**Kick-off: driverless container carrier for a port terminal**

A terminal operator wants containers moved between its quay cranes and its stacks without drivers. The vehicles work in a fenced area that is closed to people. We plan 30 a year, at a works cost of no more than 480,000 euros each.

**Load**
- 70 t in all: two 20 ft boxes of 35 t, or one 20, 30, 40 or 45 ft box of up to 35 t.
- Boxes to ISO 668 are 2,438 mm wide. Their corner fittings lie 2,259 mm apart across and 5,853, 8,918 or 11,985 mm along. A 45 ft box is 13,716 mm long and stands on its 40 ft fittings.
- The crane may arrive 150 mm off to either side. Nobody is there to guide or lock the box.
- Load surface no higher than 1.9 m.

**Driving**
- 6 m/s with full load, reached within 20 s on the level.
- Braking distance from that speed no more than 10 m, also with one brake circuit lost.
- Both directions alike. The vehicle's middle must follow a curve of 8 m radius, and it must move diagonally into a crane lane.
- Lanes are 4.0 m wide, for any position of the wheels. Length no more than 17.5 m.
- The paving bears 27 t under one wheel.

**Site**
- Diesel pumps, but no charging supply. 48 h between fills.
- Salt air, rain, -20 to 40 °C. Electrical enclosures to IP54.
- ISO 3691-4: whatever touches an obstacle first may push with 250 N at first and 400 N when pressed in.
- A failed power source may hold a vehicle for one 8 h shift.

**Our shop**
We weld trailers and port steelwork. Our cutting table takes plates 3 m long, and there is no money for dies, moulds or casting patterns.

**Design reasoning**

**Four wheels are enough**

I aim for 26 t empty, so 96 t laden, or 24 t a wheel on two axles. The paving allows 27 t. Four axles on small tyres would lower the load surface, but they double the steering joints, brakes and hubs, and 1.9 m doesn't ask for it. I take 18.00-25 tyres, which stand about 1,590 mm high under a load surface at 1,700.

Two 35 t boxes are the worst case for an axle: 48 t at rest, which a full stop raises to about 54 on the leading one. A unit rated for 50 would be 4 t over, so I take one for 56. At 60 axles a year, our own gears and castings would never pay, so the axle is bought whole, with hub reducers and wet brakes.

**Power for the start, not for the cruise**

Reaching 6 m/s in 20 s takes 96 t x 0.3 m/s² = 29 kN, and rolling at 1.5% takes another 14 kN. At full speed that is 43 kN x 6 m/s = 258 kW at the tyres, against 85 kW for cruising. Batteries for 48 h fail on the missing charging supply. A diesel sized for the start would idle most of the day.

So a 152 kW diesel drives a generator, and ultracapacitors cover the peaks. Four trays in series give 12.5 F. From 680 down to 340 V they hold 0.5 x 12.5 x (680² - 340²) = 2.17 MJ. A laden stop returns at most 0.5 x 96,000 x 6² = 1.73 MJ.

Each axle has one motor of 800 Nm, 1,600 at peak. Through 19.6:1 at 90% it pulls 1,600 x 19.6 x 0.9 / 0.78 m = 36 kN. Two give 72 kN against the 43 needed.

**A frame that lets the wheels swing**

Girders straight under the box's corners, 1,130 mm from the centre line, would run into the tyres. At full lock a tyre even reaches in to about 525 mm. So two girders stand 360 mm from the centre line, with flanges that end at 480. Their 10 mm webs are 1,135 deep between the axles and 460 over them, between flanges of 240 x 25.

The outer corners of two boxes bend the shallow part over each axle: 17.5 t x 1.62 m = 278 kNm. Over two girders of 3.1 million mm³ that is 45 MPa.

Cross beams of 200 x 200 x 10 hollow section carry the corners. With the box against one guide, 86 kN x 0.79 m / 425,000 mm³ gives 160 MPa. A landing that doubles this comes to 320 MPa, close to the 355 of the steel. Every box loads the welds at the webs like this, so their fatigue life must be worked out before release; the beams may need thicker walls.

**Catching and holding a box without hands**

Twistlocks need drives, sensors and an exact landing. Rubber pads don't: their friction is 0.6, and a stop at 2 m/s² asks for 0.2. On ice EN 12195-1 allows no more than that, so end stops or gentler braking in frost must be worked out. Twelve pads serve every load pattern, a 30 ft box off-centre (5,992 + 2,926 = 8,918 mm).

Side guides lean out by 21°. They leave 28 mm a side at the foot and catch a box that arrives 170 mm off. They are 10 mm wear steel, because every box scrapes them. Behind them stands a closed box wall of 6 mm plate, with ribs in line with both walls of each cross beam. Guides at the ends centre a 45 ft box.

**Both axles steer**

With one steered axle, the turning centre lies 8.75 m / tan 35° + 0.9 = 13.4 m from the centre line. With both it is 7.1 m at most, and the vehicle can also crab. The outer wheel turns 33°, though a pure curve asks for 28.5, so the tyres scrub at full lock.

One through-rod cylinder an axle, 160/110, has 10,603 mm². At 180 bar it gives 191 kN, and on a 348 mm lever 66 kNm. I estimate the need at 60. If a wheel is blocked, the shock valves let the link see 230 kN, about 160 MPa in its eye. The links are 40 mm plate with sealed spherical bearings.

**Springs without hydraulics**

Levelling cylinders would add valves and leaks at extra cost. Two rubber springs an axle do the work. The payload puts 172 kN on each, which at 10 kN/mm is 17 mm of the 40 to the bump stops.

Four reaction rods guide each axle. In a laden stop, 96 kN at the ground puts 79 kN in the top rod and 88 in each low one: under 40 MPa in an eye.

**Stopping with one circuit gone**

A wheel brake has twelve faces in oil. 175 kN x 12 x 0.1 x 0.215 m = 45 kNm, and four give 231 kN. A stop at 2 m/s² needs 192. Each axle's brakes have their own circuit and accumulator, apart from the steering.

If one circuit fails, two wheel brakes leave 115 kN. The motors' spring brakes add 2,500 x 19.6 / 0.78 = 63 kN an axle, so 241 kN remain. Each motor brake then takes up to 63 kN x 9 m = 0.57 MJ of heat, which its maker must confirm.

**A bumper light enough for its springs**

Two light coil springs hold each bumper out with 237 N, and 386 at the end of 120 mm. The moving mass must therefore be small. In 3 mm aluminium 43 kg slide, and the beam stays on its stop up to 5.5 m/s². In steel it would be about 93 kg and let go at 2.6, while the empty vehicle can pull 2.8. Linear ball bearings on 30 mm rods keep a push at a corner from jamming it.

The obstacle scanner sees the ground only from 1.2 m before the bumper, whose lower edge is 455 mm up. Someone kneeling in between could be run over, and someone lying there even at a creep. So a safety laser scanner hangs under each end, on a folded channel welded to the end bulkhead. It sweeps 160 mm above the ground, from under the bumper to where the other scanner takes over: 2.5 m at the corners, of the 4 m that it can watch. The vehicle starts only if both find nothing.

**What hangs beside the girders**

The length limit leaves little room beyond a 45 ft box, so the machinery goes beside the girders. Engine, generator, radiator and battery share a welded tube frame on one side. It slides in on two ledges and takes six bolts, so a spare can replace it. Three cabinets hang on rubber on the other side, with the converters on studs behind sealed doors. The fuel tank, about 1,000 l, lies between the girders.

Cables and hoses run in trays along the webs. Each brake hose leaves the shallow web by a round hole and hangs to its knuckle in a free loop.

**Plate, tube and weld**

Thirty a year without dies means laser-cut plate, brake-folded sheet, sawn bar and hollow section. Each web is welded from five lengths and each side guide from five plates, all under 3 m. Frame and walls are S355, tanks and covers S235, cabinet sheets DC01. Apart from drilled and tapped holes, only rods, links, pins and stops are machined.

**Order of work**

Girders, bulkheads and cross beams are welded first, then deck and walls. The walls are painted inside before the guides close them, and waxed through their drains after the outside is painted. Motors and axles follow from below, then tanks, cooler, cabinets and power pack, then bumpers and wheels. Covers in the deck open the space between the girders for service.

**Check against the brief**

- Payload of 70 t: met by the axles, not yet shown for the cross beams' welds and the tyres, whose maker must confirm 24.8 t at 6 m/s. My sum of the pieces is nearer 27.4 t empty, which puts 48.7 t on each axle at rest. With the centre of gravity some 2.5 m up, a full stop shifts 195 kN x 2.5 / 8.75 = 56 kN, or 5.7 t, to the leading axle: 54.4 t of the 56 that it is rated for, which only a centre 3.2 m up would reach. Such axles are dearer than those for 50 t and, as I estimate, 100 kg heavier each. A laden stop is still to be tested.
- Wheel load: met at rest, about 25 t with the boxes against one guide. Missed in a full stop, when a leading wheel presses with about 27.6 t. In an 8 m curve the load leans on the outer wheels, which would pass 27 t above about 1.9 m/s even without braking. So the controllers limit speed and braking in curves to what 27 t allows: at 8 m, 1.4 m/s and a stop at 0.5 m/s², which gives 24.8 + 1.3 + 0.7 = 26.8 t. A straight stop that keeps to 27 t can use only 1.5 m/s² (24.8 + 2.1 = 26.9 t). With the brakes' delay it would take 6² / (2 x 1.5) + 1 = 13 m, so I ask the terminal: can its paving bear 27.6 t for 3 s?
- Box 150 mm off: met, 170.
- Load surface: met, 1,700 mm.
- Full speed in 20 s: force is there; to be tested, as the rolling resistance is assumed.
- Braking in 10 m: 6² / (2 x 2) = 9 m once the brakes bite, also with one circuit lost. The last metre covers only 0.17 s of delay, to be tested with both circuits and with one. At -20 °C with worn linings the brakes could need almost 0.5 s, or 12 m, so they have slack adjusters. How much of that delay the cold oil alone causes is untested. Until a cold test shows 0.17 s, the controllers hold the vehicle to 5 m/s in frost (2.5 + 6.25 = 8.75 m), short of the 6 asked: missed there. If that test fails, the brake oil needs heating.
- Both directions: met, with the same axle, motor, bumper and scanners at each end.
- Curve of 8 m: met, 7.1 at worst. Crabbing: met.
- Lane: met, 3.05 m with straight wheels and about 3.6 at full lock. Length: met, 15.66 m.
- 48 h: 60 kW on average x 0.25 l/kWh x 48 h = 720 l; to be tested.
- Touch forces: 237 and 386 N from the springs alone. Seal friction and the springs' tolerance must fit in the last 13 N; to be tested, with softer springs if they don't.
- IP54, cold, salt and cooling at 40 °C: to be tested.
- Power source within a shift: to be tested.
- Cost: not costed; quotes must show whether 480,000 euros suffice. The bought axles, rubber springs, small engine and die-free steelwork serve it.

Weak spots that stay open: in a head wind above about 14 m/s the air can push the bumper in at full speed, so the vehicle must slow down; the controllers still lack that limit and a wind reading. The bumper itself protects only at creeping speed; above it, the obstacle scanner's safety rating must be proven. The ground scanners pass over whatever lies lower than 160 mm, such as an outstretched arm, so a lower sweep must be worked out; what they find is to be tested with a dummy. At -20 °C, brake delay may use 2.5 m of the obstacle scanner's 3 m reserve, even at the 5 m/s allowed in frost. Steering at a standstill under full load has little margin; if a laden axle needs over 66 kNm, the cylinder must grow.

**Too heavy in a stop**

The terminal's answer on the paving holds up the release. If it is no, the axles must stand about 12 m apart, where a full stop shifts only 195 kN x 2.5 / 12 = 41 kN (26.9 t a wheel). The wheels must then turn further than 35° to keep the 8 m curve, and frame, arches and steering have to be worked out anew. The model that follows doesn't have that.

design.py (build123d, millimetres) builds the pieces and their assembly, and ends with product, the parts list, where each made piece names the folder of its shop programs. Its other words: bodies: what moves as one, the first standing still; joins: how the copies of a body hold; joints: a tree, each at 0 in the pose drawn; stops: copies that meet at the end of a range; loops: pins that close a linkage; couples: gears, screws, belts and cables; rolls: how it runs on the floor; springs: their two ends; cables: drawn only; order: each copy with the way it comes from, and how far; show: about six seconds of the product at work; along: threaded on before the wire is fixed; carries: the load of its use; yearly: how many are made in a year; spec: the ratings, loads, sizes and flows of such a product; drives: what moves each axis; tools: tool points with their payload; tolerances: datums, sizes and fits that matter, by piece. Part 1 of 6:

FILE: design.py
"""Driverless diesel-electric container carrier (AGV): 70 t on two steered and driven axles.

x runs across the vehicle, y along it, z up. End A is at +y, end B at -y; the power pack hangs on the -x side, the cabinets on the +x side.
"""
from functools import cache
from math import acos, asin, atan2, cos, degrees, hypot, radians, sin, sqrt, tan

from build123d import *


# ---- Main sizes
LENGTH = 14700  # over the bowed end walls; the bumpers stand beyond them
HALF_WIDTH = 1525
LOAD_Z = 1700
AXLE_Y = 4375
HALF_TRACK = 1210
TYRE_R, TYRE_W, TREAD_LUGS = 780, 500, 36  # 18.00-25, 1,615 across when free; drawn round at the radius that it stands on
PAYLOAD_KG = 70000
FIT_GAP = 0.5  # round what is dropped into a cut notch or hole
PITCH = {3: 0.5, 8: 1.25, 10: 1.5, 12: 1.75, 16: 2, 18: 1, 20: 2.5, 24: 3, 30: 2, 60: 2}
TAP_DRILL = {8: 6.8, 12: 10.2}  # where it isn't the thread less its pitch
CLEAR = {8: 9, 10: 11, 12: 14, 16: 18, 20: 22, 24: 26}  # ISO 273 clearance holes
HEX_HEAD = {8: (13, 5.3), 10: (16, 6.4), 12: (18, 7.5), 16: (24, 10), 20: (30, 12.5), 24: (36, 15)}  # ISO 4017: across flats, height
FLANGE_HEAD = {10: (15, 9.2, 22.3, 1.5), 12: (16, 11.5, 26.6, 1.8), 16: (21, 14.4, 35, 2.4)}  # DIN 6921: across flats, height, flange and its thickness

# ---- Container (ISO 668 1AA) and its seats (ISO 1161 corner castings)
BOX_L, BOX_W, BOX_H = 12192, 2438, 2591
CASTING = (162, 178, 118)
CASTING_X, SEAT_20_Y, SEAT_40_Y, SEAT_45_Y, TWIN_Y = 1130, 2926, 5992, 6770, 140
BOX_Y = -TWIN_Y
SEAT_YS = (TWIN_Y, SEAT_20_Y, SEAT_40_Y - TWIN_Y, SEAT_40_Y + TWIN_Y)  # cross beams; the last two carry one long pad between them
PAD_W, PAD_L, END_PAD_L, PAD_EAR, PAD_BASE_T, PAD_SEAT_T = 210, 250, 560, 70, 8, 20
SENSOR_X, SENSOR_THREAD, SENSOR_STEM, SENSOR_H, SENSOR_NUT = 1190, 30, 30, 50, (36, 5)  # load sensors, under the bottom rail of each 20 ft box
PAD_BOLTS = {length: [(-PAD_W / 2 - PAD_EAR / 2, way * (length / 2 - 45)) for way in (-1, 1)] for length in (PAD_L, END_PAD_L)}

# ---- Girders and cross members
GIRDER_X, WEB_T, FLANGE_W, FLANGE_T = 360, 10, 240, 25
WEB_IN, WEB_OUT, FLANGE_IN, FLANGE_OUT = GIRDER_X - WEB_T / 2, GIRDER_X + WEB_T / 2, GIRDER_X - FLANGE_W / 2, GIRDER_X + FLANGE_W / 2
DECK_Z, DECK_T, SILL_Z = 1635, 5, 1435
DECK_TOP, BEAM_H = DECK_Z + DECK_T, DECK_Z - SILL_Z
BELLY_Z, NECK_Z, RAMP_Y = 500, 1175, 2985  # the webs' lower edge at midspan and over the axles; a ramp of 45 degrees joins them
NECK_Y, NECK_UNDER, MITRE = RAMP_Y + NECK_Z - BELLY_Z, NECK_Z - FLANGE_T, 45 / 2
GIRDER_END = 6945
GROOVE = 30  # the flanges' ends are sawn to a V of twice this; each splice is welded right through, gouged and sealed from the root, and tested by ultrasound
GROOVE_RUN = FLANGE_T * tan(radians(GROOVE))
WELL_X, WELL_HALF = 820, 600  # the deck is open over each tyre
DECK_DRAINS = ((1100, 30), (2250, 90))  # from the axle, and diameter; the coolant is topped up through one of the wide ones
SEAM_Y, WEB_SEAM_Y = 1408, 4100  # long plates are butt-welded from lengths that fit a 3 m table
BEAM_W, BEAM_WALL, BEARER_W, BEARER_WALL, BEARER_Y = 200, 10, 100, 5, 1280
BULKHEAD_T, MOTOR_PLATE_T = 10, 20
COVER_W, COVER_PITCH, COVER_T = 620, GIRDER_END / 3, 4
COVER_BOLTS = [(x, y) for x in (-280, 280) for y in (-900, 900)]
DUCT_X, DUCT_Z, DUCT = 285, 1310, (100, 140, 20)  # the cable way through each bulkhead
WEB_WINDOW, WEB_WINDOW_YS = (500, 140, 60), (750, 1850)
NECK_HOLE, NECK_HOLE_Y = 100, 5100  # the shallow web carries the overhang's shear, so brake hoses and encoder lead leave it by a round hole
TRAY_L, TRAY_W, TRAY_H, TRAY_T, TRAY_Z, TRAY_YS = 1240, 110, 30, 4, 1235, (630, 2200, 5100)
SHORT_TRAY_L, SHORT_TRAY_YS = 540, (3350, 3990)
SHELF_Z, SHELF_YS, TIE_PITCH = 540, (-2040, -780, 700, 2040), 280  # trays on the webs' outsides; the coolant manifold takes the place of the first on its side

# ---- Side walls
# Each is painted inside before the guides close it, and every seam is then welded tight. After the outside is painted, each bay is sprayed with cavity wax through its drain
WALL_T, WALL_BEND_R = 6, 14
INNER_X, INNER_TOP = 1250, 1815  # the guides' foot; their head lands in line with the top rail's upper wall
LEDGE_Z, TOP_Z = 2040, 2200
RAIL_X, RAIL_W, RAIL_WALL = 1400, 100, 5
RADIO_X, RADIO_YS, RADIO_L, RADIO_THREAD, RADIO_STUD = RAIL_X + RAIL_W / 2 + 12, (-3470, 2340), 130, 18, 24
ARCH_FOOT, ARCH_CROWN, ARCH_Z = 930, 515, 1680  # half lengths below and above, and the crown's height
SOFFIT_X, SOFFIT_W, SOFFIT_GAP = (INNER_X + HALF_WIDTH) / 2, HALF_WIDTH - INNER_X - 2 * WALL_T, ARCH_FOOT + WALL_T * sin(atan2(ARCH_Z - SILL_Z, ARCH_FOOT - ARCH_CROWN))
RADIO_LEAD_YS, RADIO_LEAD_HOLE, LEAD_HOLE = (-3200, 2200), 30, 16
GUIDE_T, GUIDE_LEAN = 10, 21
BEAM_WALL_YS = [y + way * (BEAM_W - BEAM_WALL) / 2 for y in SEAT_YS for way in (-1, 1)]
POCKET_YS, POCKET_DEPTH = (BEAM_WALL_YS[-3], 6570), 120  # behind each of the wall's foot slots, a pocket runs from rib to rib
RIB_YS, STEP_RIB_YS = (*BEAM_WALL_YS[:-2], BEARER_Y, POCKET_YS[1], SEAT_45_Y, GIRDER_END + BULKHEAD_T / 2), BEAM_WALL_YS[-2:]  # in line with both walls of each cross beam, so that a casting always lands on one
RIB_T, STEP_RIB_T, RIB_NOSE_Z, SNIPE = 12, 15, 2170, 15
DRAIN_D, DRAIN_YS = 25, (140, 630, 940)  # one in every bay
SIGN_L, SIGN_H, SIGN_T, SIGN_Z = 2300, 550, 2, 1743  # each sign is three panels that fit the table
SLOT_Y, SLOT_TOP_Z, SLOT_PITCH, SLOT = 6265, 1818, 236, (510, 125, 10)
LADDER_X, LADDER_T, LADDER_Z, LADDER_YS, LADDER_KNEE_Z = 1460, 15, 190, (5610, 7000), 1230
LADDER_R, LADDER_EDGE_W, LADDER_EDGE_T, LADDER_TIP = 200, 90, 5, (AXLE_Y + SOFFIT_GAP, SILL_Z - 15)
MARKER_Y, MARKER_Z, MARKER_SCREWS = 5960, SLOT_TOP_Z - 2 * SLOT_PITCH, (-40, 40)
RAIL_CAP_L, RAIL_CAP_H, RAIL_CAP_T, GRIP_D, GRIP_DROPS = 900, 110, 4, 12, (30, 80)

# ---- End walls
END_R, END_T, END_LOW_Z, NOTCH_Z, NOTCH_X = 4000, 8, 820, 1690, 920
END_IN_R, BOW_Y = END_R - END_T, LENGTH / 2 - END_R
CAP_T, CAP_Y, CHEEK_LEAN, END_GUIDE_Y, END_GUIDE_LEAN = 6, 7010, 14, 6880, 15  # the end guides take a 45 ft box
CHEEK_PLUG_AT, CHEEK_PLUG_HOLE, CORNER_DRAIN_Y = (100, 110), 32, 7050
LAMP_XS, LAMP_Z, LAMP_HOLE = (1150, 1295), 1260, 80
STOP_X, STOP_Z, STOP_SCREWS, STOP_LEAD = 1360, 1060, (-35, 35), 115
WINDOW_W, WINDOW_H, WINDOW_Z, SCANNER_SCREW_X = 350, 110, 1565, 205
SCANNER_HEAD, SCANNER_DIP = (80, 74), 20  # its layers fan from 2 degrees up to 42 down: they sweep the ground from 1.2 m before the bumper, and two or more meet a thing 200 high at 12 m
IO_BOX, IO_Z = (240, 160, 90), 1080
IO_SCREWS = [(x, y) for x in (-95, 95) for y in (-55, 55)]
TOW_KNEE_L = 215
ANTENNA, ANTENNA_Y, ANTENNA_Z = (2300, 560, 150), 6560, 390
ANTENNA_HANGER_W, ANTENNA_HANGER_LEG, ANTENNA_HANGER_X, ANTENNA_BOLTS = 300, 120, -20, (-100, 100)
GROUND_Z, GROUND_SCANNER, GROUND_SCREWS, GROUND_PLUG = 160, (110, 110, 150), [(-35, 110), (35, 110)], 80  # the ground scanner's sweep passes under bumper, ladders and antenna, and meets a thing 200 high
SCANNER_HANGER, SCANNER_HANGER_ZS = (160, 60), (200, 940)

# ---- Bumpers
BUMPER_R, BUMPER_X, BUMPER_Z, BUMPER_H, BUMPER_DEPTH, BUMPER_T = 4480, 1420, 590, 270, 130, 3  # an aluminium beam: with its rods, 43 kg slide
BUMPER_BACK_Y, BUMPER_ARM_X, BUMPER_STROKE = 7125, 1010, 120
SLIDE_X, SLIDE_D, SLIDE_YS, SLIDE_LEAD, SLIDE_TAP = 1100, 30, (6100, 7340), (0.5, 2), (12, 26, 34)  # guide rods, their lead-in, and the thread in the front end with its depths
CARRIER_YS, CARRIER_W, CARRIER_T, CARRIER_LOW_Z = (6230, 6990), 170, 10, 510
BUSH_D, BUSH_L, BUSH_FLANGE_W, BUSH_FLANGE_T = 60, 80, 94, 20  # flanged linear ball bearings, so that a push at a corner can't jam the beam
BUSH_BOLTS = [(x, y) for x in (-33, 33) for y in (-33, 33)]
BUFFER_D, BUFFER_L, BUMPER_LUG_T = 60, 40, 8
BUMPER_LUG_XS, BUMPER_LUG_WINDOW_X, BUMPER_LUG_WINDOW = (-75, BUMPER_X - BUMPER_T - SLIDE_X), 180, (180, 160, 50)  # from the guide rod
BUMPER_LUG_Y = CARRIER_YS[1] + BUSH_FLANGE_T + BUMPER_STROKE + BUFFER_L
BUSH_FLOAT, DOG_HOLE, DOG_DEPTH = 2, 10.5, 9  # each bush is set in line with its rod before it is bolted
COLLAR_T, COLLAR_R, SWITCH_RISE, SWITCH_TAIL = 20, 30, 165, 27  # the switch stands 2 from the collar and opens at 8
COLLAR_Y = CARRIER_YS[1] - BUSH_L - COLLAR_T / 2
SPRING_WIRE, SPRING_OUTER, SPRING_COILS, SPRING_FREE = 3.5, 42, 43, 770  # the pair gives 237 N at rest, 244 as the switches open and 386 pressed in; ISO 3691-4 allows 250 and 400
# The beam stays on its stop to 5.5 m/s2, against 2.8 on peak torque; at full speed into a wind of 12 m/s, the air presses it with 183 N
SPRING_FITTED = CARRIER_YS[1] - CARRIER_YS[0] - 2 * BUSH_L - COLLAR_T

# ---- Axles: sizes from the middle of axle A, with y toward its own end of the vehicle
KINGPIN_X, KINGPIN_D, YOKE_Z, EAR_ZS = 900, 70, 210, (222, 282)
WHEEL_X = HALF_TRACK - KINGPIN_X
HUB_RATIO, BEVEL_RATIO = 5.6, 3.5
HUB_FACE, RIM_DISC_T, HUB_R, HUB_BARREL_R, WHEEL_BOLT_R, WHEEL_BOLTS = 350, 20, 215, 160, 250, 16
BRAKE_PORT_Y, BRAKE_ZS, BRAKE_R, PISTON_RS = -232, (135, 260), 275, (222, 242)  # a ring piston: 175 kN at 60 bar
DISCS, DISC_RS, DISC_T, DISC_Z, DISC_PITCH, DISC_PLAY = 6, (175, 255), 6, 178, 11, 0.25  # twelve faces in oil, friction 0.1: 45 kN m at 1.6 MPa; a laden stop at 2 m/s2 takes 38
BEAD_R = 317.5  # 25 inch rim
LOCK, ARM_TIP, LINK_L, CYLINDER_Y, PORT_X, PORT_Z = 35, (-5, 420), 260, 355, 265, 115  # the link's outer eye runs 35 clear of a new tyre, which may grow 18 there
BARREL_D, BARREL_L, PISTON_D, PISTON_L, RAM_D, CLEVIS_BACK = 190, 650, 160, 60, 110, 70  # with a wheel blocked, the shock valves allow 223 kN: 180 MPa in the rod, 230 kN in the link
CYLINDER_FOOT_Y, CYLINDER_FOOT_T, CYLINDER_FOOT_H, CYLINDER_BOLTS = 255, 30, 320, [(x, z) for x in (-210, 210) for z in (-130, 130)]
BOUNCE, DROOP, ROLL = 40, 15, 2.5  # from the empty vehicle to the bump stops and to the rebound buffers; full payload takes 17 of the 40, and rolls it 1.1 degrees in the tightest curve
BUMP_XS = (690, 770)  # the bump stops stand outside the springs: on one of them, with the other side hanging, a tread rises 70 of the 92 under its arch
SPRING_X, SPRING_Z, SPRING_D, SPRING_H, SPIGOT_D = 520, 150, 300, 180, 60
SEAT_T, SEAT_HALF, SEAT_OUT_X, SEAT_GUSSET_Y = 40, 190, BUMP_XS[1], 100
REBOUND_AT, STOP_EAR_T, STOP_SLEEVE_D, STOP_HEAD, STOP_BUFFER_T = (300, 150), 30, 40, (80, 15), 15
ROD_L, ROD_T, ROD_EYE_R, ROD_SHANK, ROD_BUSH_D, ROD_SLEEVE_W = 1100, 60, 65, 60, 90, 46
LINK_T, LINK_EYE_R, LINK_SHANK = 40, 55, 56
LINK_PIN_D, LINK_BUSH_D, BALL_W, BALL_RING_W = 50, 75, 43, 28  # ISO 12240-1 spherical plain bearing; its wide inner ring fills the fork and keeps the link clear of the ears
LINK_CLIP, ROD_CLIP, CLIP_PLAY, EYE_SHOULDER = (78, 2.5), (93.5, 3), 0.15, 5  # DIN 472 circlips 75 and 90: groove and thickness; each bush lies between its clip and a shoulder
LINK_BORE, ROD_BORE, EYE_BAND = LINK_BUSH_D - 0.04, ROD_BUSH_D - 0.08, [-0.01, 0.02]  # 75 P7 and 90 S7: tight on the smallest ring that is sold
LINK_SLOT = BALL_W + 0.4
ROD_Y, LOW_ROD_Z, TOP_ROD_Z, CROSS_ROD_Y, CROSS_ROD_Z = -100, -260, 370, -290, 230
RODS = {  # each reaction rod's end on the frame, its end on the axle, and the way its pins point
    "right rod": ((GIRDER_X, ROD_Y - ROD_L, LOW_ROD_Z), (GIRDER_X, ROD_Y, LOW_ROD_Z), (1, 0, 0)),
    "left rod": ((-GIRDER_X, ROD_Y - ROD_L, LOW_ROD_Z), (-GIRDER_X, ROD_Y, LOW_ROD_Z), (-1, 0, 0)),
    "top rod": ((0, ROD_Y - ROD_L, TOP_ROD_Z), (0, ROD_Y, TOP_ROD_Z), (1, 0, 0)),
    "cross rod": ((-ROD_L / 2, CROSS_ROD_Y, CROSS_ROD_Z), (ROD_L / 2, CROSS_ROD_Y, CROSS_ROD_Z), (0, -1, 0)),
}
LUG_T, ROD_BUSH_L, RIB_W, STIFFENER_W = 20, 80, 150, 110
FORK_GAP = ROD_BUSH_L + FIT_GAP  # the nut draws the lugs onto the bush's sleeve
FORK_W, LUG_OFFSETS = FORK_GAP + 2 * LUG_T, (-(FORK_GAP + LUG_T) / 2, (FORK_GAP + LUG_T) / 2)
PIN_D, PIN_HEAD_D, PIN_HEAD_T, PIN_FLATS, KEEPER = 40, 74, 12, 63, (30, 12, 12)
KEEPER_AT = (0, -(PIN_FLATS + KEEPER[1]) / 2 - FIT_GAP, (FORK_W + KEEPER[2]) / 2)  # the block beside a flat of the head that keeps a pin from turning
PIN_THREAD, PIN_THREAD_L, PIN_RELIEF = 30, 36, (26.8, 5)
ROD_PIN_GRIP, LINK_PIN_GRIP = FORK_W - 2, FORK_W + 0.3  # one nut clamps the rubber bush's steel sleeve, about which the rod flexes; the other seats on its pin's shoulder and leaves the link free
ROD_PIN_PLAY, LINK_PIN_PLAY, LEAD_IN = 0.3, 0.08, 1
NIPPLE_THREAD, NIPPLE_DEPTH, GREASE_BORE, GREASE_DEPTH, GREASE_OUTLET = 10, 14, 9, 81, 5  # DIN 71412 nipple, M10x1
MOTOR_Y, MOTOR_SPIGOT, MOTOR_SHAFT = SEAT_20_Y - MOTOR_PLATE_T / 2 - AXLE_Y, 300, 119
MOTOR_BOLTS = [(x, z) for x in (-190, 190) for z in (-190, 190)]
MOTOR_NM, MOTOR_PEAK_NM, SPEED = 800, 1600, 6000
PINION_Y, YOKE_L, CARDAN_FLANGE_D, CARDAN_FLANGE_T, PLUNGE, TRUNNION = -480, 90, 225, 15, 20, 60
CARDAN_BOLT_R, CARDAN_BOLTS = 98, 8  # DIN 225 flange (ISO 7646) without its pilot
CROSS_YS = (PINION_Y - YOKE_L, MOTOR_Y + MOTOR_SHAFT + YOKE_L)

# ---- Power pack
PACK_XS, PACK_YS, PACK_ZS, PACK_TUBE, PACK_WALL = (-1460, -520), (-1150, 2800), (200, 1400), 100, 4
PACK_X, PACK_Y, PACK_Z = sum(PACK_XS) / 2, sum(PACK_YS) / 2, sum(PACK_ZS) / 2
PACK_W, PACK_L, PACK_H = (high - low - 2 * PACK_TUBE for low, high in (PACK_XS, PACK_YS, PACK_ZS))  # clear between the tubes
PACK_SHEET_T, PACK_SHEET_INSET, VENT_D = 3, 20, 10
PACK_STILE_YS, MULLION_Y = (-1020, 180, 1380, 1470, 2670), 1439
SKID_Z, SKID_W, SKID_T, SKID_HOLES, FOOT_T = 285, 120, 20, (-300, 300), 12
ENGINE_Y, CRANK_Z, ENGINE_FEET = 700, 680, (60, 1000)  # flywheel housing's face, crank height, feet from that face
RADIATOR_Y, SILENCER_Y, TAIL_PIPE_Y, TAIL_PIPE_D, BATTERY_Y = 2600, -250, 40, 100, -800
CORE, CORE_Z, RADIATOR_GRILLE_Y = (700, 830, 160), 545, PACK_YS[1] - PACK_TUBE + 10  # the radiator's core, its middle over the skid, and the sheet that it blows through
BATTERY_H, BATTERY_POSTS, FUSE_W, FUSE_H = 250, [(200, -80), (200, 80)], 80, 50  # minus and plus
BELL_BOLT_R, BELL_BOLTS, BELL_PILOT = 214.3, 12, 409.6  # SAE 3 housing (J617) with M10 bolts
EAR_L, EAR_W, EAR_T = 900, 100, 12  # an angle across each end, on both posts and in line with the tie's upper and lower wall
LEDGE_L, LEDGE_W, LEDGE_T, LEDGE_X, LEDGE_REACH, EAR_BOLTS = 680, 80, 20, -900, 70, (-170, 0, 170)  # the flat that it slides in on, and that flat's middle from the pack's end
SADDLE_XS, SADDLE_T, SADDLE_HORN, SADDLE_RISE = (-320, 0, 320), 12, 40, 120
MOUNT_D, MOUNT_H = 100, 40  # rubber bobbins, M16

# ---- Cabinets, doors and cooler
CABINETS = {"Drive": (-2800, -320), "Capacitor": (-30, 730), "Control": (1040, 2580)}
CABINET_BACK_X, DOOR_X, CABINET_ZS, CABINET_T, CABINET_LIP = 940, 1460, (310, 1290), 3, 70
RAIN_LIP_X, RAIN_LIP, ROOF_HOOD, ROOF_HOOD_AT = 1480, (65, 22), (280, 540, 27), (1270, -2500)
DOOR_T, DOOR_DEPTH, DOOR_GAP, DOOR_H, DOOR_OPEN, HINGE_OFFSET, HINGE_SPREAD = 2, 25, 3, 900, 110, 10, 330
CABINET_D, CABINET_H, CABINET_Z = DOOR_X - DOOR_DEPTH - CABINET_BACK_X, CABINET_ZS[1] - CABINET_ZS[0], sum(CABINET_ZS) / 2
STILE_W, STILE_T, STILE_DEPTH = 60, 8, DOOR_DEPTH + CABINET_T  # the stiles lie behind the lips of floor and roof
MID_STILE_YS = {"Drive": (-2190, -1257), "Capacitor": (), "Control": (1810,)}
DOORS = [  # piece, side, y of the hinge line, y of the stile that it closes on
    ("Pack door", -1, -1034, PACK_STILE_YS[1]), ("Pack door", -1, 1394, PACK_STILE_YS[1]), ("Pack door", -1, 2684, PACK_STILE_YS[3]),
    ("Narrow door", 1, -2780, MID_STILE_YS["Drive"][0]), ("Wide door", 1, -2174, MID_STILE_YS["Drive"][1]), ("Wide door", 1, -340, MID_STILE_YS["Drive"][1]),
    ("Capacitor door", 1, -10, CABINETS["Capacitor"][1] - CABINET_T - STILE_W / 2),
    ("Screen door", 1, 1060, MID_STILE_YS["Control"][0]), ("Control door", 1, 2560, MID_STILE_YS["Control"][0]),
]
LEAVES = tuple(dict.fromkeys(name for name, *_ in DOORS))
LATCH_PARTS = {-1: ("Latch plate", "Latch handle"), 1: ("Lock plate", "Lock cam")}  # on the doors of each side
SHARED_STILE_W = 90  # one door closes on it and the next hangs on it
SEAL_W, SEAL_T = 20, 36  # foam as sold; a shut door squeezes it 36% on the lips and 28% on the stiles
SEALS = {"Narrow door seal": ["Narrow door"], "Wide door seal": ["Wide door"], "Capacitor door seal": ["Capacitor door"], "Control door seal": ["Screen door", "Control door"]}
CHECK_RISE, CHECK_DEPTH, EYE_H = 400, 60, 22  # a check cord spares each door its hinges' stops
LATCH_INSET, LATCH_T, LATCH_WINDOW, LATCH_SCREWS = 65, 3, (72, 60, 4), (-55, 55)
SCREEN_AT, KEYS_AT, PANEL_SCREWS = (375, 285), (375, 30), (-100, 100)
HANGER_LS, HANGER_T, HANGER_H, HANGER_FOOT, HANGER_END, HANGER_Z = {"Drive": 1300, "Capacitor": 520, "Control": 1000}, 6, 140, 75, 60, 1380
HANGER_RAIL_XS, HANGER_RAIL, HANGER_RAIL_L = (1080, 1280), (20, 100), 5980
CATCH_D, CATCH_L, CATCH_THREAD_L, CATCH_HEAD = 20, 80, 22, (30, 14)  # ISO 7379; should its rubber fail, a cabinet drops 13 onto these
PLUG_H, GLAND_H, CONVERTER_Z = 25, 80, 900  # the length of signal plugs, and of the screened glands of power cables
UNITS = {  # what hangs on the cabinets' backs: width, height, depth, length of its plugs, and (y, z) of each
    "Contactor box": (340, 560, 260, GLAND_H, [(-2500, CONVERTER_Z)]),
    "Generator rectifier": (250, 560, 260, GLAND_H, [(-1990, CONVERTER_Z)]),
    "Traction inverter": (250, 560, 260, GLAND_H, [(-1715, CONVERTER_Z), (-1440, CONVERTER_Z)]),
    "Auxiliary inverter": (250, 460, 200, GLAND_H, [(-1020, CONVERTER_Z)]),
    "Capacitor converter": (340, 560, 300, GLAND_H, [(-620, CONVERTER_Z)]),
    "Low voltage converter": (260, 300, 160, PLUG_H, [(1280, 700)]),
    "Fuse box": (240, 160, 90, PLUG_H, [(1280, 1090)]),
    "Navigation computer": (280, 220, 120, PLUG_H, [(1600, 1050)]),
    "Yaw gyro": (110, 110, 80, PLUG_H, [(1700, 700)]),
    "Vehicle controller": (240, 200, 90, PLUG_H, [(2020, 1050)]),
    "Safety controller": (200, 160, 110, PLUG_H, [(2340, 1050)]),
}
UNIT_EAR, UNIT_BASE_T, STUD_L, FLANGE_NUT = 32, 8, 25, (13, 8, 17.9, 1.2)  # each unit is slid onto four M8 studs and held by DIN 6923 nuts, all from the door
CAPACITOR, CAPACITOR_TIERS, TIER_GAP, POST_D, POST_SPREAD = (560, 165, 420), 4, 10, 24, 55
TIER_PORT_X, TIER_PORT, TIER_PLUG_X, RUNNER, SWITCH_BOX = 230, 40, 170, (350, 130, 6), (360, 125, 260)
GLAND_Z, GLAND_HOLE, GLAND_BORE, COOLANT_GLAND_YS, STORE_GLAND_YS = 370, 64, 48, (-2230, -860, -510, -410), (-715, 40)
EARTH_BOSS, EARTH_INSET, EARTH_SPAN, GENERATOR_EARTH_Y = (30, 15), 60, 80, 210  # whatever hangs on rubber has an earth strap to the frame
SOCKET_X, SOCKET_ZS = 1354, (560, 860, 1160)
GRILLES = {"Fan grille": (1195, 1070, 280, 180), "Outlet grille": (1195, 830, 200, 90)}  # x, z, width, height
BOARD_W, BOARD_H, BOARD_T, BOARD_AT, STANDOFF_H = 180, 100, 1.6, (2200, 720), 12  # stop relay board
BOARD_HOLES = [(-85, 45), (-18, 45), (85, 45), (-60, -45), (4, -45), (72, -45)]
BOARD_PLUGS = {"supply": (-65, 38), "inputs": (5, 38), "feedback": (66, 38), "plus contactors": (-40, -38), "brake A": (-9, -38), "minus contactors": (22, -38), "brake B": (53, -38)}
COOLER_XS, COOLER_YS, COOLER_RAIL_X = (-1460, -1130), (-2300, -1380), -1270
COOLER_X, COOLER_Y, COOLER_D, COOLER_L = sum(COOLER_XS) / 2, sum(COOLER_YS) / 2, COOLER_XS[1] - COOLER_XS[0], COOLER_YS[1] - COOLER_YS[0] - 2 * CABINET_T
SLATS, SLAT_PITCH, SLAT_W, JAMB_W, COOLER_BOLTS, HOSE_X, HOSE_ZS = 19, 50, 40, 50, (-350, 350), -1200, (640, 1000)
CORE_XS, FAN_D, SHIM_W, SHIM_T = (-120, 45), 710, 50, 10  # the cooler is lower than its housing by a pack of shims, which is made up to the gap
MANIFOLD_XS, MANIFOLD_D, MANIFOLD_L, BRANCH_YS, BRANCH_L = (-550, -630), 60, 380, (-150, -75, 0, 75, 150), 70  # supply and return bar, opposite the brake resistor
HEADER, HEADER_AT, HEADER_BOLTS = (110, 500, 160), (-2310, 1450), (-200, -30)  # the header tank lies over every cooled unit

# ---- Fuel tank and hydraulic unit
TANK_W, TANK_L, TANK_H, TANK_T = 460, 2440, 930, 4  # 1,010 l
TANK_Z, TANK_STRAP, TANK_STRAP_YS, TANK_BOLT_X = BELLY_Z - FLANGE_T, (680, 100, 15), (-900, 0, 900), 295
BAFFLE_YS, TANK_PORT_Y, FILLER_D, NECK_D, NECK_H, NECK_THREAD = (-400, 400), 600, 70, 80, 30, 60
FUEL_PORTS, FUEL_Z, FUEL_WAY, PLUG_R = (-12, 12), 1490, 60, 45  # feed and return; all fuel hoses leave over the tank's roof, through a hole in each web
FILLER_Y, FILLER_Z, FILLER_BRACKET = -2910, 1255, (140, 8)  # the tank is filled from the ground, at the flank behind the drive cabinet
OIL_XS, OIL_YS, OIL_ZS, OIL_T, OIL_LID_T, OIL_LID_RIM = (-1110, -510), (-3100, -2420), (320, 760), 4, 12, 50  # beside the cooler, whose fan has 770 free behind it
OIL_X, OIL_Y, OIL_TOP = sum(OIL_XS) / 2, sum(OIL_YS) / 2, OIL_ZS[1] + OIL_LID_T
OIL_W, OIL_L, OIL_H = (high - low for low, high in (OIL_XS, OIL_YS, OIL_ZS))
OIL_ARM, OIL_ARM_T, OIL_BOLTS = 80, 8, [(x, y) for x in (-240, 240) for y in (-365, 365)]
OIL_RIB_YS = [OIL_Y + y + way * (OIL_ARM + OIL_ARM_T) / 2 for (_, y), way in zip(OIL_BOLTS, (-1, 1))]
OIL_UNITS = {  # place on the lid, bolts about that place, hole
    "Oil filter": ((-200, -215), [(0, -75), (0, 75)], 100),
    "Oil cooler": ((-40, -210), [(0, -80), (0, 80)], 0),
    "Pump set": ((-115, 140), [(x, y) for x in (-160, 160) for y in (-160, 160)], 280),
    "Valve block": ((170, 0), [(0, -230), (0, 230)], 0),
}
PUMP_D, BELL_D, BELL_H, PUMP_MOTOR_D, PUMP_MOTOR_L = 250, 250, 130, 360, 600  # IEC 180 motor on its FF300 flange
OIL_COOLER, OIL_COOLER_PORT_ZS = (100, 110, 300), (215, 265)
HAND_HOLE, HATCH_D, HATCH_T, HATCH_BOLT_R, HATCH_BOLTS = 270, 350, 6, 155, 6
VALVE_W, VALVE_H, CHARGING_VALVE_Y = 180, 150, 90
ACCUMULATOR_AT, BRAKE_CIRCUIT_YS = (0, -120), (30, 150)  # the steering has one accumulator, and each axle's brakes one of their own
BRAKE_ACCUMULATOR_D, BRAKE_ACCUMULATOR_H, GAS_VALVE_H = 114, 450, 58
ACCUMULATOR_PORTS = [ACCUMULATOR_AT, *[(0, y) for y in BRAKE_CIRCUIT_YS]]
RESISTOR_AT, RESISTOR_BOLTS = (1800, 800), (-200, 200)

BOLTS = {  # ISO 4017, thread and length; each is set with thread lock
    "Pad bolt": (16, 25), "Collar bolt": (10, 20), "Motor bolt": (20, 50), "Cardan bolt": (16, 35), "Cylinder bolt": (24, 60), "Rebound bolt": (24, 150), "Wheel bolt": (24, 55),
    "Lid bolt": (12, 25), "Skid bolt": (16, 30), "Bell bolt": (10, 30), "Hanger bolt": (16, 25), "Resistor bolt": (12, 25), "Manifold bolt": (12, 25), "Header bolt": (12, 55),
    "Hatch bolt": (10, 16), "Panel screw": (8, 16), "Wall screw": (8, 25), "IO screw": (8, 20), "Earth screw": (8, 12),
}
FLANGE_BOLTS = {  # DIN 6921, serrated: their flanges span the wide holes that take up the weldments' scatter
    "Cover bolt": (12, 20), "Antenna bolt": (12, 20), "Oil tank bolt": (12, 20), "Bush bolt": (10, 30), "Bumper bolt": (12, 30), "Tank bolt": (16, 35), "Pack bolt": (12, 35), "Cooler bolt": (12, 30),
}


# ---- Sizes that are worked out
def bow(x, radius=END_IN_R):
    """y of the end wall's inside, or of another arc about the same centre, at x."""
    return BOW_Y + sqrt(radius ** 2 - x ** 2)


def rod_end_x(angle):
    """Where the steering rod's right pin stands when the right knuckle is turned by angle."""
    tip = Vector(*ARM_TIP).rotate(Axis.Z, angle)
    return KINGPIN_X + tip.X - sqrt(LINK_L ** 2 - (CYLINDER_Y - tip.Y) ** 2)


def knuckle_angle(pin_x):
    """How far the right knuckle is turned when that pin stands at pin_x."""
    arm, reach = hypot(*ARM_TIP), hypot(pin_x - KINGPIN_X, CYLINDER_Y)
    return degrees(atan2(CYLINDER_Y, pin_x - KINGPIN_X) - acos((arm ** 2 + reach ** 2 - LINK_L ** 2) / (2 * arm * reach)) - atan2(ARM_TIP[1], ARM_TIP[0]))


def slant(height, lean, t):
    """Width of a plate that leans between two level faces."""
    return (height - t * sin(radians(lean))) / cos(radians(lean))


def notch_x(z):
    """The slanted edge of the end wall's notch."""
    return NOTCH_X + (z - NOTCH_Z) * tan(radians(CHEEK_LEAN))


def guide_x(z, depth=0):
    """The side guide's back at height z, or a plane so far before it."""
    return INNER_X + WALL_T + (z - INNER_TOP) * tan(radians(GUIDE_LEAN)) - depth / cos(radians(GUIDE_LEAN))


def middle(cabinet):
    return sum(CABINETS[cabinet]) / 2


def hanger_holes(cabinet):
    return [way * (HANGER_LS[cabinet] / 2 - HANGER_END) for way in (-1, 1)]


def hanger_windows(cabinet):
    """The row of round holes between a hanger's mounts; a catch screw stands free in the first and the last."""
    first, last = hanger_holes(cabinet)
    bays = round((last - first) / 170)
    return [first + (k + 0.5) * (last - first) / bays for k in range(bays)]


def catch_holes(cabinet):
    first, *_, last = hanger_windows(cabinet)
    return [first, last]


def unit_holes(width, height, *_):
    """In the ears above and below an electrical unit."""
    return [(u * (width - UNIT_EAR) / 2, v * (height + UNIT_EAR) / 2) for u in (-1, 1) for v in (-1, 1)]


def rack_holes(width, height, *_):
    """In the ears at the sides of a capacitor tray or the switch box."""
    return [(v, u) for u, v in unit_holes(height, width)]


def door_width(piece):
    return next(abs(stile - hinge) for name, _, hinge, stile in DOORS if name == piece) - HINGE_OFFSET - DOOR_GAP


DECK_X, ARCH_DECK_L, DECK_L = (INNER_X + FLANGE_OUT) / 2, GIRDER_END - AXLE_Y, 2 * AXLE_Y - GIRDER_END
SIDE_END = bow(HALF_WIDTH * END_IN_R / END_R)
ROD_END_X = rod_end_x(0)
STROKE = rod_end_x(-LOCK) - ROD_END_X
OUTER_LOCK = knuckle_angle(ROD_END_X - STROKE)  # the outer wheel turns about 33 degrees to the inner wheel's 35
RAIL_END_Y, NICHE_HALF = bow(RAIL_X + RAIL_W) - RAIL_WALL, RADIO_L / 2 + RAIL_WALL
RAIL_SPANS = {"Short": (-RAIL_END_Y, RADIO_YS[0] - NICHE_HALF), "Middle": (RADIO_YS[0] + NICHE_HALF, RADIO_YS[1] - NICHE_HALF), "Long": (RADIO_YS[1] + NICHE_HALF, RAIL_END_Y)}
HANGER_RAIL_Z, COOLER_H = SILL_Z - HANGER_RAIL[1] / 2, CABINET_H - 2 * CABINET_T
CORE_H, MANIFOLD_Y, MANIFOLD_Z = COOLER_H - SHIM_T, -RESISTOR_AT[0], RESISTOR_AT[1]
LID_BOLTS = [(x + u, y + v) for (x, y), bolts, _ in OIL_UNITS.values() for u, v in bolts]
COOLER_RAIL_YS = (-SEAT_20_Y - BEAM_W / 2, -BEARER_Y)
RACK_ZS = [CABINET_ZS[0] + CABINET_LIP + TIER_GAP / 2 + tier * (CAPACITOR[1] + TIER_GAP) for tier in range(CAPACITOR_TIERS + 1)]  # each clears the lips, and slides out alone
CAPACITOR_AT = [(middle("Capacitor"), z + CAPACITOR[1] / 2) for z in RACK_ZS[:-1]]
SWITCH_BOX_AT = (middle("Capacitor"), RACK_ZS[-1] + SWITCH_BOX[1] / 2)
GLAND_YS = [*[y for piece, (*_, spots) in UNITS.items() if piece not in ("Yaw gyro", "Fuse box") for y, _ in spots], BOARD_AT[0], *COOLANT_GLAND_YS, STORE_GLAND_YS[0]]
GLANDS = [*[(y, GLAND_Z) for y in GLAND_YS], (STORE_GLAND_YS[1], SWITCH_BOX_AT[1])]
UNIT_STUDS = [(y + u, z + v) for holes, spots in [*[(unit_holes(*size), spots) for *size, spots in UNITS.values()], (rack_holes(*CAPACITOR), CAPACITOR_AT), (rack_holes(*SWITCH_BOX), [SWITCH_BOX_AT])]
              for y, z in spots for u, v in holes]

# Turned profiles, as (radius, z)
SLIDE_L = SLIDE_YS[1] - SLIDE_YS[0]
GUIDE_ROD = [(SLIDE_D / 2 - SLIDE_LEAD[0], 0), (SLIDE_D / 2, SLIDE_LEAD[1]), (SLIDE_D / 2, SLIDE_L - SLIDE_LEAD[1]), (SLIDE_D / 2 - SLIDE_LEAD[0], SLIDE_L)]
STOP_L = BOUNCE + STOP_EAR_T + DROOP + STOP_BUFFER_T
REBOUND_STOP = [(12.5, 0), (STOP_SLEEVE_D / 2, 0), (STOP_SLEEVE_D / 2, STOP_L), (STOP_HEAD[0] / 2, STOP_L), (STOP_HEAD[0] / 2, STOP_L + STOP_HEAD[1] - 2), (STOP_HEAD[0] / 2 - 2, STOP_L + STOP_HEAD[1]), (12.5, STOP_L + STOP_HEAD[1])]


# ---- Sketches and features that many pieces share
def outline(corners):
    """A sketch through corners (u, v), or (u, v, radius) where one is rounded."""
    with BuildSketch() as sketch:
        Polygon(*[corner[:2] for corner in corners], align=None)
        for u, v, radius in [corner for corner in corners if len(corner) == 3]:
            fillet(sketch.vertices().sort_by_distance((u, v, 0))[0], radius)
    return sketch.sketch


def oblong(width, height, *radius):
    return [(u * width / 2, v * height / 2, *radius) for u, v in ((-1, -1), (1, -1), (1, 1), (-1, 1))]


def blank(corners, holes=(), windows=(), datum=(0, 0)):
    """A sketch with holes (u, v, d) and windows (u, v, width, height, radius); datum becomes its origin."""
    with BuildSketch() as sketch:
        add(outline([(u - datum[0], v - datum[1], *radius) for u, v, *radius in corners]))
        for u, v, d in holes:
            with Locations((u - datum[0], v - datum[1])):
                Circle(d / 2, mode=Mode.SUBTRACT)
        for u, v, *size in windows:
            with Locations((u - datum[0], v - datum[1])):
                RectangleRounded(*size, mode=Mode.SUBTRACT)
    return sketch.sketch


def plate(t, corners, holes=(), windows=(), datum=(0, 0)):
    """A flat plate, with z = 0 in the middle of its thickness."""
    with BuildPart() as piece:
        extrude(blank(corners, holes, windows, datum), t / 2, both=True)
    return piece.part


def fold_section(line, t, radius):
    """The section of a folded sheet whose metal lies to the left of line."""
    points = [Vector(*point) for point in line]
    lefts = [Vector(0, 0, 1).cross(b - a).normalized() for a, b in zip(points, points[1:])]
    near, far = [], []
    for point, before, after in zip(points, lefts[:1] + lefts, lefts + lefts[-1:]):
        turn, other = before.cross(after).Z, point + (before + after) * (t / (1 + before.dot(after)))
        near_r, far_r = ((), ()) if abs(turn) < 1e-9 else ((radius + t,), (radius,)) if turn > 0 else ((radius,), (radius + t,))
        near.append((point.X, point.Y, *near_r))
        far.append((other.X, other.Y, *far_r))
    return outline(near + far[::-1])


def folded(line, t, radius, length):
    with BuildPart() as piece:
        extrude(fold_section(line, t, radius), length / 2, both=True)
    return piece.part


def hollow_section(width, height, wall, length, vent=False):
    """EN 10219 tube along z; one that welds will shut has a vent in its underside."""
    with BuildPart() as piece:
        with BuildSketch():
            RectangleRounded(width, height, 2 * wall)
            RectangleRounded(width - 2 * wall, height - 2 * wall, wall, mode=Mode.SUBTRACT)
        extrude(amount=length / 2, both=True)
        if vent:
            bore("y", VENT_D, -height / 2, 0)
    return piece.part


def block(xs, ys, zs, radius=0, mode=Mode.ADD):
    """A box between these limits in the part being built, with its edges along z rounded."""
    corners = [(x, y, radius) if radius else (x, y) for x, y in ((min(xs), min(ys)), (max(xs), min(ys)), (max(xs), max(ys)), (min(xs), max(ys)))]
    extrude(Plane.XY.offset(min(zs)) * outline(corners), abs(zs[1] - zs[0]), mode=mode)


def boss(axis, d, start, end, at=((0, 0),), mode=Mode.ADD):
    """Cylinders along an axis in the part being built; at holds the other two coordinates of each."""
    mid = (start + end) / 2
    with Locations(*[{"x": (mid, a, b), "y": (a, mid, b), "z": (a, b, mid)}[axis] for a, b in at]):
        Cylinder(d / 2, abs(end - start), rotation={"x": (0, 90, 0), "y": (90, 0, 0), "z": (0, 0, 0)}[axis], mode=mode)


def bore(axis, d, start, end, at=((0, 0),)):
    boss(axis, d, start, end, at, Mode.SUBTRACT)


def turned(profile, mode=Mode.ADD):
    """A profile of (radius, z) corners, revolved about z in the part being built."""
    revolve(Plane.XZ * outline(profile), Axis.Z, mode=mode)


def hexagon(flats, height):
    """A hexagon that stands on z = 0 in the part being built."""
    with BuildSketch() as sketch:
        RegularPolygon(flats / 2, 6, major_radius=False)
    extrude(sketch.sketch, height)


def ring(inside, outside, start, end):
    with BuildPart() as piece:
        turned([(inside / 2, start), (outside / 2, start), (outside / 2, end), (inside / 2, end)])
    return piece.part


def about(size, centre=0):
    return centre - size / 2, centre + size / 2


def circle_of(radius, count):
    return [(radius * cos(radians(360 * (k + 0.5) / count)), radius * sin(radians(360 * (k + 0.5) / count))) for k in range(count)]


# ---- Girders, cross members and deck
def web(start, end, lower_edge):
    """A length of girder web, notched from above for the cross beams."""
    beams = sorted((way * y, w) for y, w in [*((y, BEAM_W) for y in SEAT_YS), (BEARER_Y, BEARER_W)] for way in (-1, 1) if start < way * y < end)
    top = [(start, DECK_Z)]
    for y, width in beams:
        low, high = about(width + 2 * FIT_GAP, y)
        top += [(low, DECK_Z), (low, SILL_Z, width / 10), (high, SILL_Z, width / 10), (high, DECK_Z)]
    windows = [(way * y, DUCT_Z, *WEB_WINDOW) for y in WEB_WINDOW_YS for way in (-1, 1) if start < way * y < end]
    holes = [(RESISTOR_AT[0] + y, RESISTOR_AT[1], CLEAR[12]) for y in RESISTOR_BOLTS if start < RESISTOR_AT[0] < end]
    holes += [(y, FUEL_Z, FUEL_WAY) for y in (-TANK_PORT_Y, TANK_PORT_Y) if start < y < end]
    holes += [(NECK_HOLE_Y, DUCT_Z, NECK_HOLE)] if start < NECK_HOLE_Y < end else []
    return plate(WEB_T, [*lower_edge, (end, DECK_Z), *top[::-1]], holes, windows, datum=(max(start, 0), DECK_Z))


def make_middle_web():
    return web(-SEAM_Y, SEAM_Y, [(-SEAM_Y, BELLY_Z), (SEAM_Y, BELLY_Z)])


def make_ramp_web():
    return web(SEAM_Y, WEB_SEAM_Y, [(SEAM_Y, BELLY_Z), (RAMP_Y, BELLY_Z), (NECK_Y, NECK_Z), (WEB_SEAM_Y, NECK_Z)])


def make_end_web():
    return web(WEB_SEAM_Y, GIRDER_END, [(WEB_SEAM_Y, NECK_Z), (GIRDER_END, NECK_Z)])


def flange(length, start_mitre=0, end_mitre=0, thread=0, holes=()):
    """Flat bar along x, its upper face on z = 0 from x = 0 to length; a mitre moves the lower edge toward +x."""
    with BuildPart() as piece:
        start, end = (FLANGE_T * tan(radians(mitre)) for mitre in (start_mitre, end_mitre))
        extrude(Plane.XZ * outline([(0, 0), (start, -FLANGE_T), (length + end, -FLANGE_T), (length, 0)]), FLANGE_W / 2, both=True)
        if holes:
            bore("z", thread, -FLANGE_T, 0, holes)
    return piece.part


def make_top_flange():
    holes = [((k + 0.5) * COVER_PITCH + y - GROOVE_RUN, GIRDER_X - x) for k in range(2) for x, y in COVER_BOLTS if x > 0]
    return flange(2 * (COVER_PITCH - GROOVE_RUN), -GROOVE, GROOVE, 12, holes)


def make_belly_flange():
    return flange(2 * RAMP_Y, GROOVE - MITRE, MITRE - GROOVE, 16, [(RAMP_Y + y, GIRDER_X - TANK_BOLT_X) for y in TANK_STRAP_YS])


def make_ramp_flange():
    return flange((NECK_Z - BELLY_Z) * sqrt(2), GROOVE - MITRE, -MITRE - GROOVE)


def make_neck_flange():
    return flange(GIRDER_END - NECK_Y, MITRE + GROOVE)


def make_cross_beam():
    return hollow_section(BEAM_W, BEAM_H, BEAM_WALL, 2 * INNER_X, vent=True)


def make_cross_bearer():
    return hollow_section(BEARER_W, BEAM_H, BEARER_WALL, 2 * INNER_X, vent=True)


def bulkhead(t, low, high, holes=(), windows=()):
    """A plate between the webs, its corners sniped to clear the girders' welds, with a cable way on each side."""
    right = [(WEB_IN - 15, low), (WEB_IN, low + 15), (WEB_IN, high - 15), (WEB_IN - 15, high)]
    ducts = [(x, DUCT_Z, *DUCT) for x in (-DUCT_X, DUCT_X)]
    return plate(t, right + [(-x, z) for x, z in right[::-1]], holes, [*ducts, *windows], datum=(0, SILL_Z))


def make_tank_bulkhead():
    return bulkhead(BULKHEAD_T, BELLY_Z, SILL_Z, windows=[(0, 880, 450, 520, 120)])


def make_motor_bulkhead():
    return bulkhead(MOTOR_PLATE_T, BELLY_Z, SILL_Z, [(0, TYRE_R, MOTOR_SPIGOT + FIT_GAP), *[(x, TYRE_R + z, CLEAR[20]) for x, z in MOTOR_BOLTS]])


def make_axle_bulkhead():
    return bulkhead(MOTOR_PLATE_T, NECK_Z, DECK_Z)


def make_seat_bulkhead():
    return bulkhead(BULKHEAD_T, NECK_Z, SILL_Z)

def make_end_bulkhead():
    right = [(LADDER_X - LADDER_T, END_LOW_Z), (LADDER_X - LADDER_T, SILL_Z), (INNER_X, SILL_Z), (INNER_X, DECK_Z)]
    windows = [(way * x, z, *size) for way in (-1, 1) for x, z, size in ((DUCT_X, DUCT_Z, DUCT), (760, 1230, (440, 520, 100)))]
    holes = [(u, IO_Z + v, CLEAR[8]) for u, v in IO_SCREWS]
    return plate(BULKHEAD_T, right + [(-x, z) for x, z in right[::-1]], holes, windows, datum=(0, SILL_Z))


def make_outrigger():
    """Carries the inner 40 ft seat, and braces the ladder plate."""
    x = LADDER_X - LADDER_T
    return plate(BULKHEAD_T, [(WEB_OUT, NECK_Z), (1150, NECK_Z, 150), (x - 80, BELLY_Z), (x, BELLY_Z), (x, SILL_Z), (WEB_OUT, SILL_Z)], datum=(WEB_OUT, SILL_Z))


def make_seat_knee():
    return plate(BULKHEAD_T, [(WEB_OUT, NECK_Z), (FLANGE_OUT, NECK_Z), (CASTING_X, SILL_Z - 40), (CASTING_X, SILL_Z), (WEB_OUT, SILL_Z)], datum=(WEB_OUT, SILL_Z))


def make_spring_seat():
    corners = [(FLANGE_IN, -SEAT_HALF, 20), (SEAT_OUT_X, -SEAT_HALF, 60), (SEAT_OUT_X, SEAT_HALF, 60), (FLANGE_IN, SEAT_HALF, 20)]
    return plate(SEAT_T, corners, [(SPRING_X, 0, SPIGOT_D + 4 * FIT_GAP), (*REBOUND_AT, 24)], datum=(SPRING_X, 0))


def make_seat_gusset():
    corners = [(WEB_OUT, NECK_Z), (FLANGE_OUT + FIT_GAP, NECK_Z), (FLANGE_OUT + FIT_GAP, NECK_UNDER), (SEAT_OUT_X - 20, NECK_UNDER), (SEAT_OUT_X - 20, NECK_Z), (FLANGE_OUT - 20, DECK_Z), (WEB_OUT, DECK_Z)]
    return plate(LUG_T, corners, datum=(WEB_OUT, NECK_Z))


def make_low_rod_lug():
    """Hangs under the ramp flange, with the pin at its origin."""
    rise = BELLY_Z + (AXLE_Y + ROD_Y - ROD_L - RAMP_Y) - FLANGE_T * sqrt(2) - (TYRE_R + LOW_ROD_Z)
    return plate(LUG_T, [(-160, rise - 160), (-120, -ROD_EYE_R), (ROD_EYE_R, -ROD_EYE_R, 60), (130, rise + 90), (110, rise + 110)], [(0, 0, PIN_D)])


def make_top_rod_lug():
    root = MOTOR_Y + MOTOR_PLATE_T - (ROD_Y - ROD_L)
    return plate(LUG_T, [(root, -130), (ROD_EYE_R, -ROD_EYE_R, 55), (ROD_EYE_R, ROD_EYE_R, 55), (root, 260)], [(0, 0, PIN_D)])


def make_cross_rod_lug():
    top, inner, outer = NECK_UNDER - TYRE_R - CROSS_ROD_Z, ROD_L / 2 - FLANGE_IN - 10, ROD_L / 2 - FLANGE_OUT
    return plate(LUG_T, [(-ROD_EYE_R, -ROD_EYE_R, 55), (50, -ROD_EYE_R, 55), (inner, top - 30), (inner, top), (outer, top), (-ROD_EYE_R, 40, 55)], [(0, 0, PIN_D)])


def make_bulkhead_rib():
    """Behind the motor bulkhead: takes the top rod's pull to both webs."""
    return flat_bar(2 * WEB_IN, RIB_W, LUG_T)


def make_web_stiffener():
    """On a web's outside: over a cross rod lug, and at each kink of the lower flange."""
    return flat_bar(DECK_Z - NECK_Z, STIFFENER_W, LUG_T)


def make_kink_stiffener():
    """On a web's inside where the ramp meets the neck, from flange to flange round the cable way."""
    edge = DUCT_X - DUCT[0] - 20
    corners = [(FLANGE_IN, NECK_Z), (WEB_IN - 15, NECK_Z), (WEB_IN, NECK_Z + 15), (WEB_IN, DECK_Z - 15), (WEB_IN - 15, DECK_Z), (FLANGE_IN, DECK_Z), (edge, DUCT_Z + 90, 40), (edge, DUCT_Z - 90, 40)]
    return plate(LUG_T, corners, windows=[(DUCT_X, DUCT_Z, *DUCT)], datum=(WEB_IN, NECK_Z))


def make_deck_plate():
    """Three drains; the middle one, far from the pads' steel, takes a load sensor where there is one."""
    return plate(DECK_T, oblong(INNER_X - FLANGE_OUT, DECK_L), [(SENSOR_X - DECK_X, y, SENSOR_THREAD + FIT_GAP) for y in (-550, 0, 550)])


def make_arch_deck_plate():
    """From an axle outward or inward, with half a wheel well and two drains."""
    corners = [(FLANGE_OUT, 0), (WELL_X, 0), (WELL_X, WELL_HALF, 150), (INNER_X, WELL_HALF), (INNER_X, ARCH_DECK_L), (FLANGE_OUT, ARCH_DECK_L)]
    return plate(DECK_T, corners, [(SENSOR_X, *drain) for drain in DECK_DRAINS], datum=(DECK_X, 0))


def make_load_sensor():
    with BuildPart() as piece:
        boss("z", SENSOR_THREAD, -SENSOR_STEM, SENSOR_H)
        hexagon(*SENSOR_NUT)
    return piece.part


def make_sensor_nut():
    with BuildPart() as piece:
        hexagon(*SENSOR_NUT)
        bore("z", SENSOR_THREAD, 0, SENSOR_NUT[1])
    return piece.part


def make_towing_eye():
    """A knee under a girder's flange, behind the end bulkhead; it reaches out under that, so that the eye shows under the end wall. The lamps' leads pass its slot."""
    top, heel = NECK_UNDER - END_LOW_Z, -BULKHEAD_T - TOW_KNEE_L
    corners = [(heel, top), (heel, top - 150, 80), (-110, -130, 80), (220, -130, 70), (220, 20, 70), (60, 20, 20), (30, 0), (-BULKHEAD_T, 0), (-BULKHEAD_T, top)]
    return plate(FLANGE_T, corners, [(140, -50, 70)], [(-BULKHEAD_T - IO_BOX[2] / 2, 72, 30, 100, 14)])


def make_nose_deck():
    with BuildPart() as piece:
        with BuildSketch():
            Rectangle(2 * INNER_X, END_R, align=(Align.CENTER, Align.MIN))
            with Locations((0, BOW_Y - GIRDER_END)):
                Circle(END_IN_R, mode=Mode.INTERSECT)
        extrude(amount=DECK_T)
        bore("z", DRAIN_D, 0, DECK_T, [(way * CASTING_X, CORNER_DRAIN_Y - GIRDER_END) for way in (-1, 1)])
    return piece.part


def make_deck_cover():
    hand_holes = [(0, y, 130, 36, 17) for y in (-1000, 1000)]
    return plate(COVER_T, oblong(COVER_W, COVER_PITCH - 10, 20), [(x, y, CLEAR[16]) for x, y in COVER_BOLTS], hand_holes)


def pad_seat(length):
    return plate(PAD_SEAT_T, [(x - PAD_EAR / 2, y, r) for x, y, r in oblong(PAD_W + PAD_EAR, length, 15)], [(x, y, 16) for x, y in PAD_BOLTS[length]])


def make_pad_seat():
    return pad_seat(PAD_L)


def make_end_pad_seat():
    return pad_seat(END_PAD_L)


def container_pad(length):
    """Reinforced rubber on a steel base: the second stage of shock absorption. A casting stands on the rubber itself, whose friction of 0.6 (EN 12195-1) holds the box in a stop."""
    with BuildPart() as piece:
        block((-PAD_W / 2 - PAD_EAR, PAD_W / 2), about(length), (0, PAD_BASE_T), 15)
        block(about(PAD_W), about(length), (PAD_BASE_T, LOAD_Z - DECK_TOP - PAD_SEAT_T), 15)
        chamfer(piece.edges().group_by(Axis.Z)[-1], 5)
        bore("z", CLEAR[16], 0, PAD_BASE_T, PAD_BOLTS[length])
    return piece.part


def cable_tray(length):
    """The holes in its floor take cable ties, and drain it."""
    bays = length // TIE_PITCH
    with BuildPart() as piece:
        add(folded([(-TRAY_W, TRAY_H), (-TRAY_W, 0), (0, 0), (0, TRAY_H)], TRAY_T, 5, length))
        bore("y", 12, 0, TRAY_T, [(x, (k - bays / 2) * TIE_PITCH) for x in about(44, -TRAY_W / 2) for k in range(bays + 1)])
    return piece.part


def make_cable_tray():
    return cable_tray(TRAY_L)


def make_short_cable_tray():
    return cable_tray(SHORT_TRAY_L)


# ---- Side walls
def arch_line():
    """The wheel arch about its axle, from the sill up."""
    return [(-ARCH_FOOT, 0), (-ARCH_CROWN, ARCH_Z - SILL_Z), (ARCH_CROWN, ARCH_Z - SILL_Z), (ARCH_FOOT, 0)]


def side_skin(start, end):
    """The outer skin from start to end: x along the vehicle, y up from the sill, its face on z = 0, and a ledge folded in at the top."""
    height = LEDGE_Z - SILL_Z
    with BuildPart() as piece:
        extrude(Plane.ZY * fold_section([(0, 0), (0, height), (RAIL_X - HALF_WIDTH, height)], WALL_T, WALL_BEND_R), end - start, dir=(1, 0, 0))
        with BuildSketch():
            with Locations((AXLE_Y - start, 0)):
                add(outline(arch_line()))
            with Locations(*[(SLOT_Y - start, SLOT_TOP_Z - SILL_Z - k * SLOT_PITCH) for k in range(2)]):
                RectangleRounded(*SLOT)
        extrude(amount=-WALL_T, mode=Mode.SUBTRACT)
        for y in [radio for radio in RADIO_YS if start < abs(radio) < end]:
            bore("y", RADIO_THREAD + 2, height - WALL_T, height, [(abs(y) - start, RADIO_X - HALF_WIDTH)])
    return piece.part


def other_hand(part):
    with BuildPart() as piece:
        mirror(part, Plane.YZ)
    return piece.part


def make_middle_skin():
    return side_skin(-SEAM_Y, SEAM_Y)


def make_right_arch_skin():
    return side_skin(SEAM_Y, AXLE_Y)


def make_left_arch_skin():
    return other_hand(make_right_arch_skin())


def make_right_end_skin():
    return side_skin(AXLE_Y, SIDE_END)


def make_left_end_skin():
    return other_hand(make_right_end_skin())


def make_middle_inner_wall():
    return plate(WALL_T, [(-SEAM_Y, 0), (SEAM_Y, 0), (SEAM_Y, INNER_TOP - SILL_Z), (-SEAM_Y, INNER_TOP - SILL_Z)])


def inner_wall(length, holes=()):
    """From the crown of an arch outward."""
    return plate(WALL_T, [(0, ARCH_Z - SILL_Z), *arch_line()[2:], (length, 0), (length, INNER_TOP - SILL_Z), (0, INNER_TOP - SILL_Z)], holes)


def make_arch_inner_wall():
    return inner_wall(AXLE_Y - SEAM_Y, [(AXLE_Y - abs(y), BEAM_H / 2, RADIO_LEAD_HOLE) for y in RADIO_LEAD_YS])


def make_end_inner_wall():
    return inner_wall(bow(INNER_X + WALL_T) - AXLE_Y)


def make_soffit():
    return plate(WALL_T, oblong(SOFFIT_W, 2 * (AXLE_Y - SOFFIT_GAP) / 3), [(0, 0, DRAIN_D), *[(0, way * y, DRAIN_D) for y in DRAIN_YS for way in (-1, 1)]])
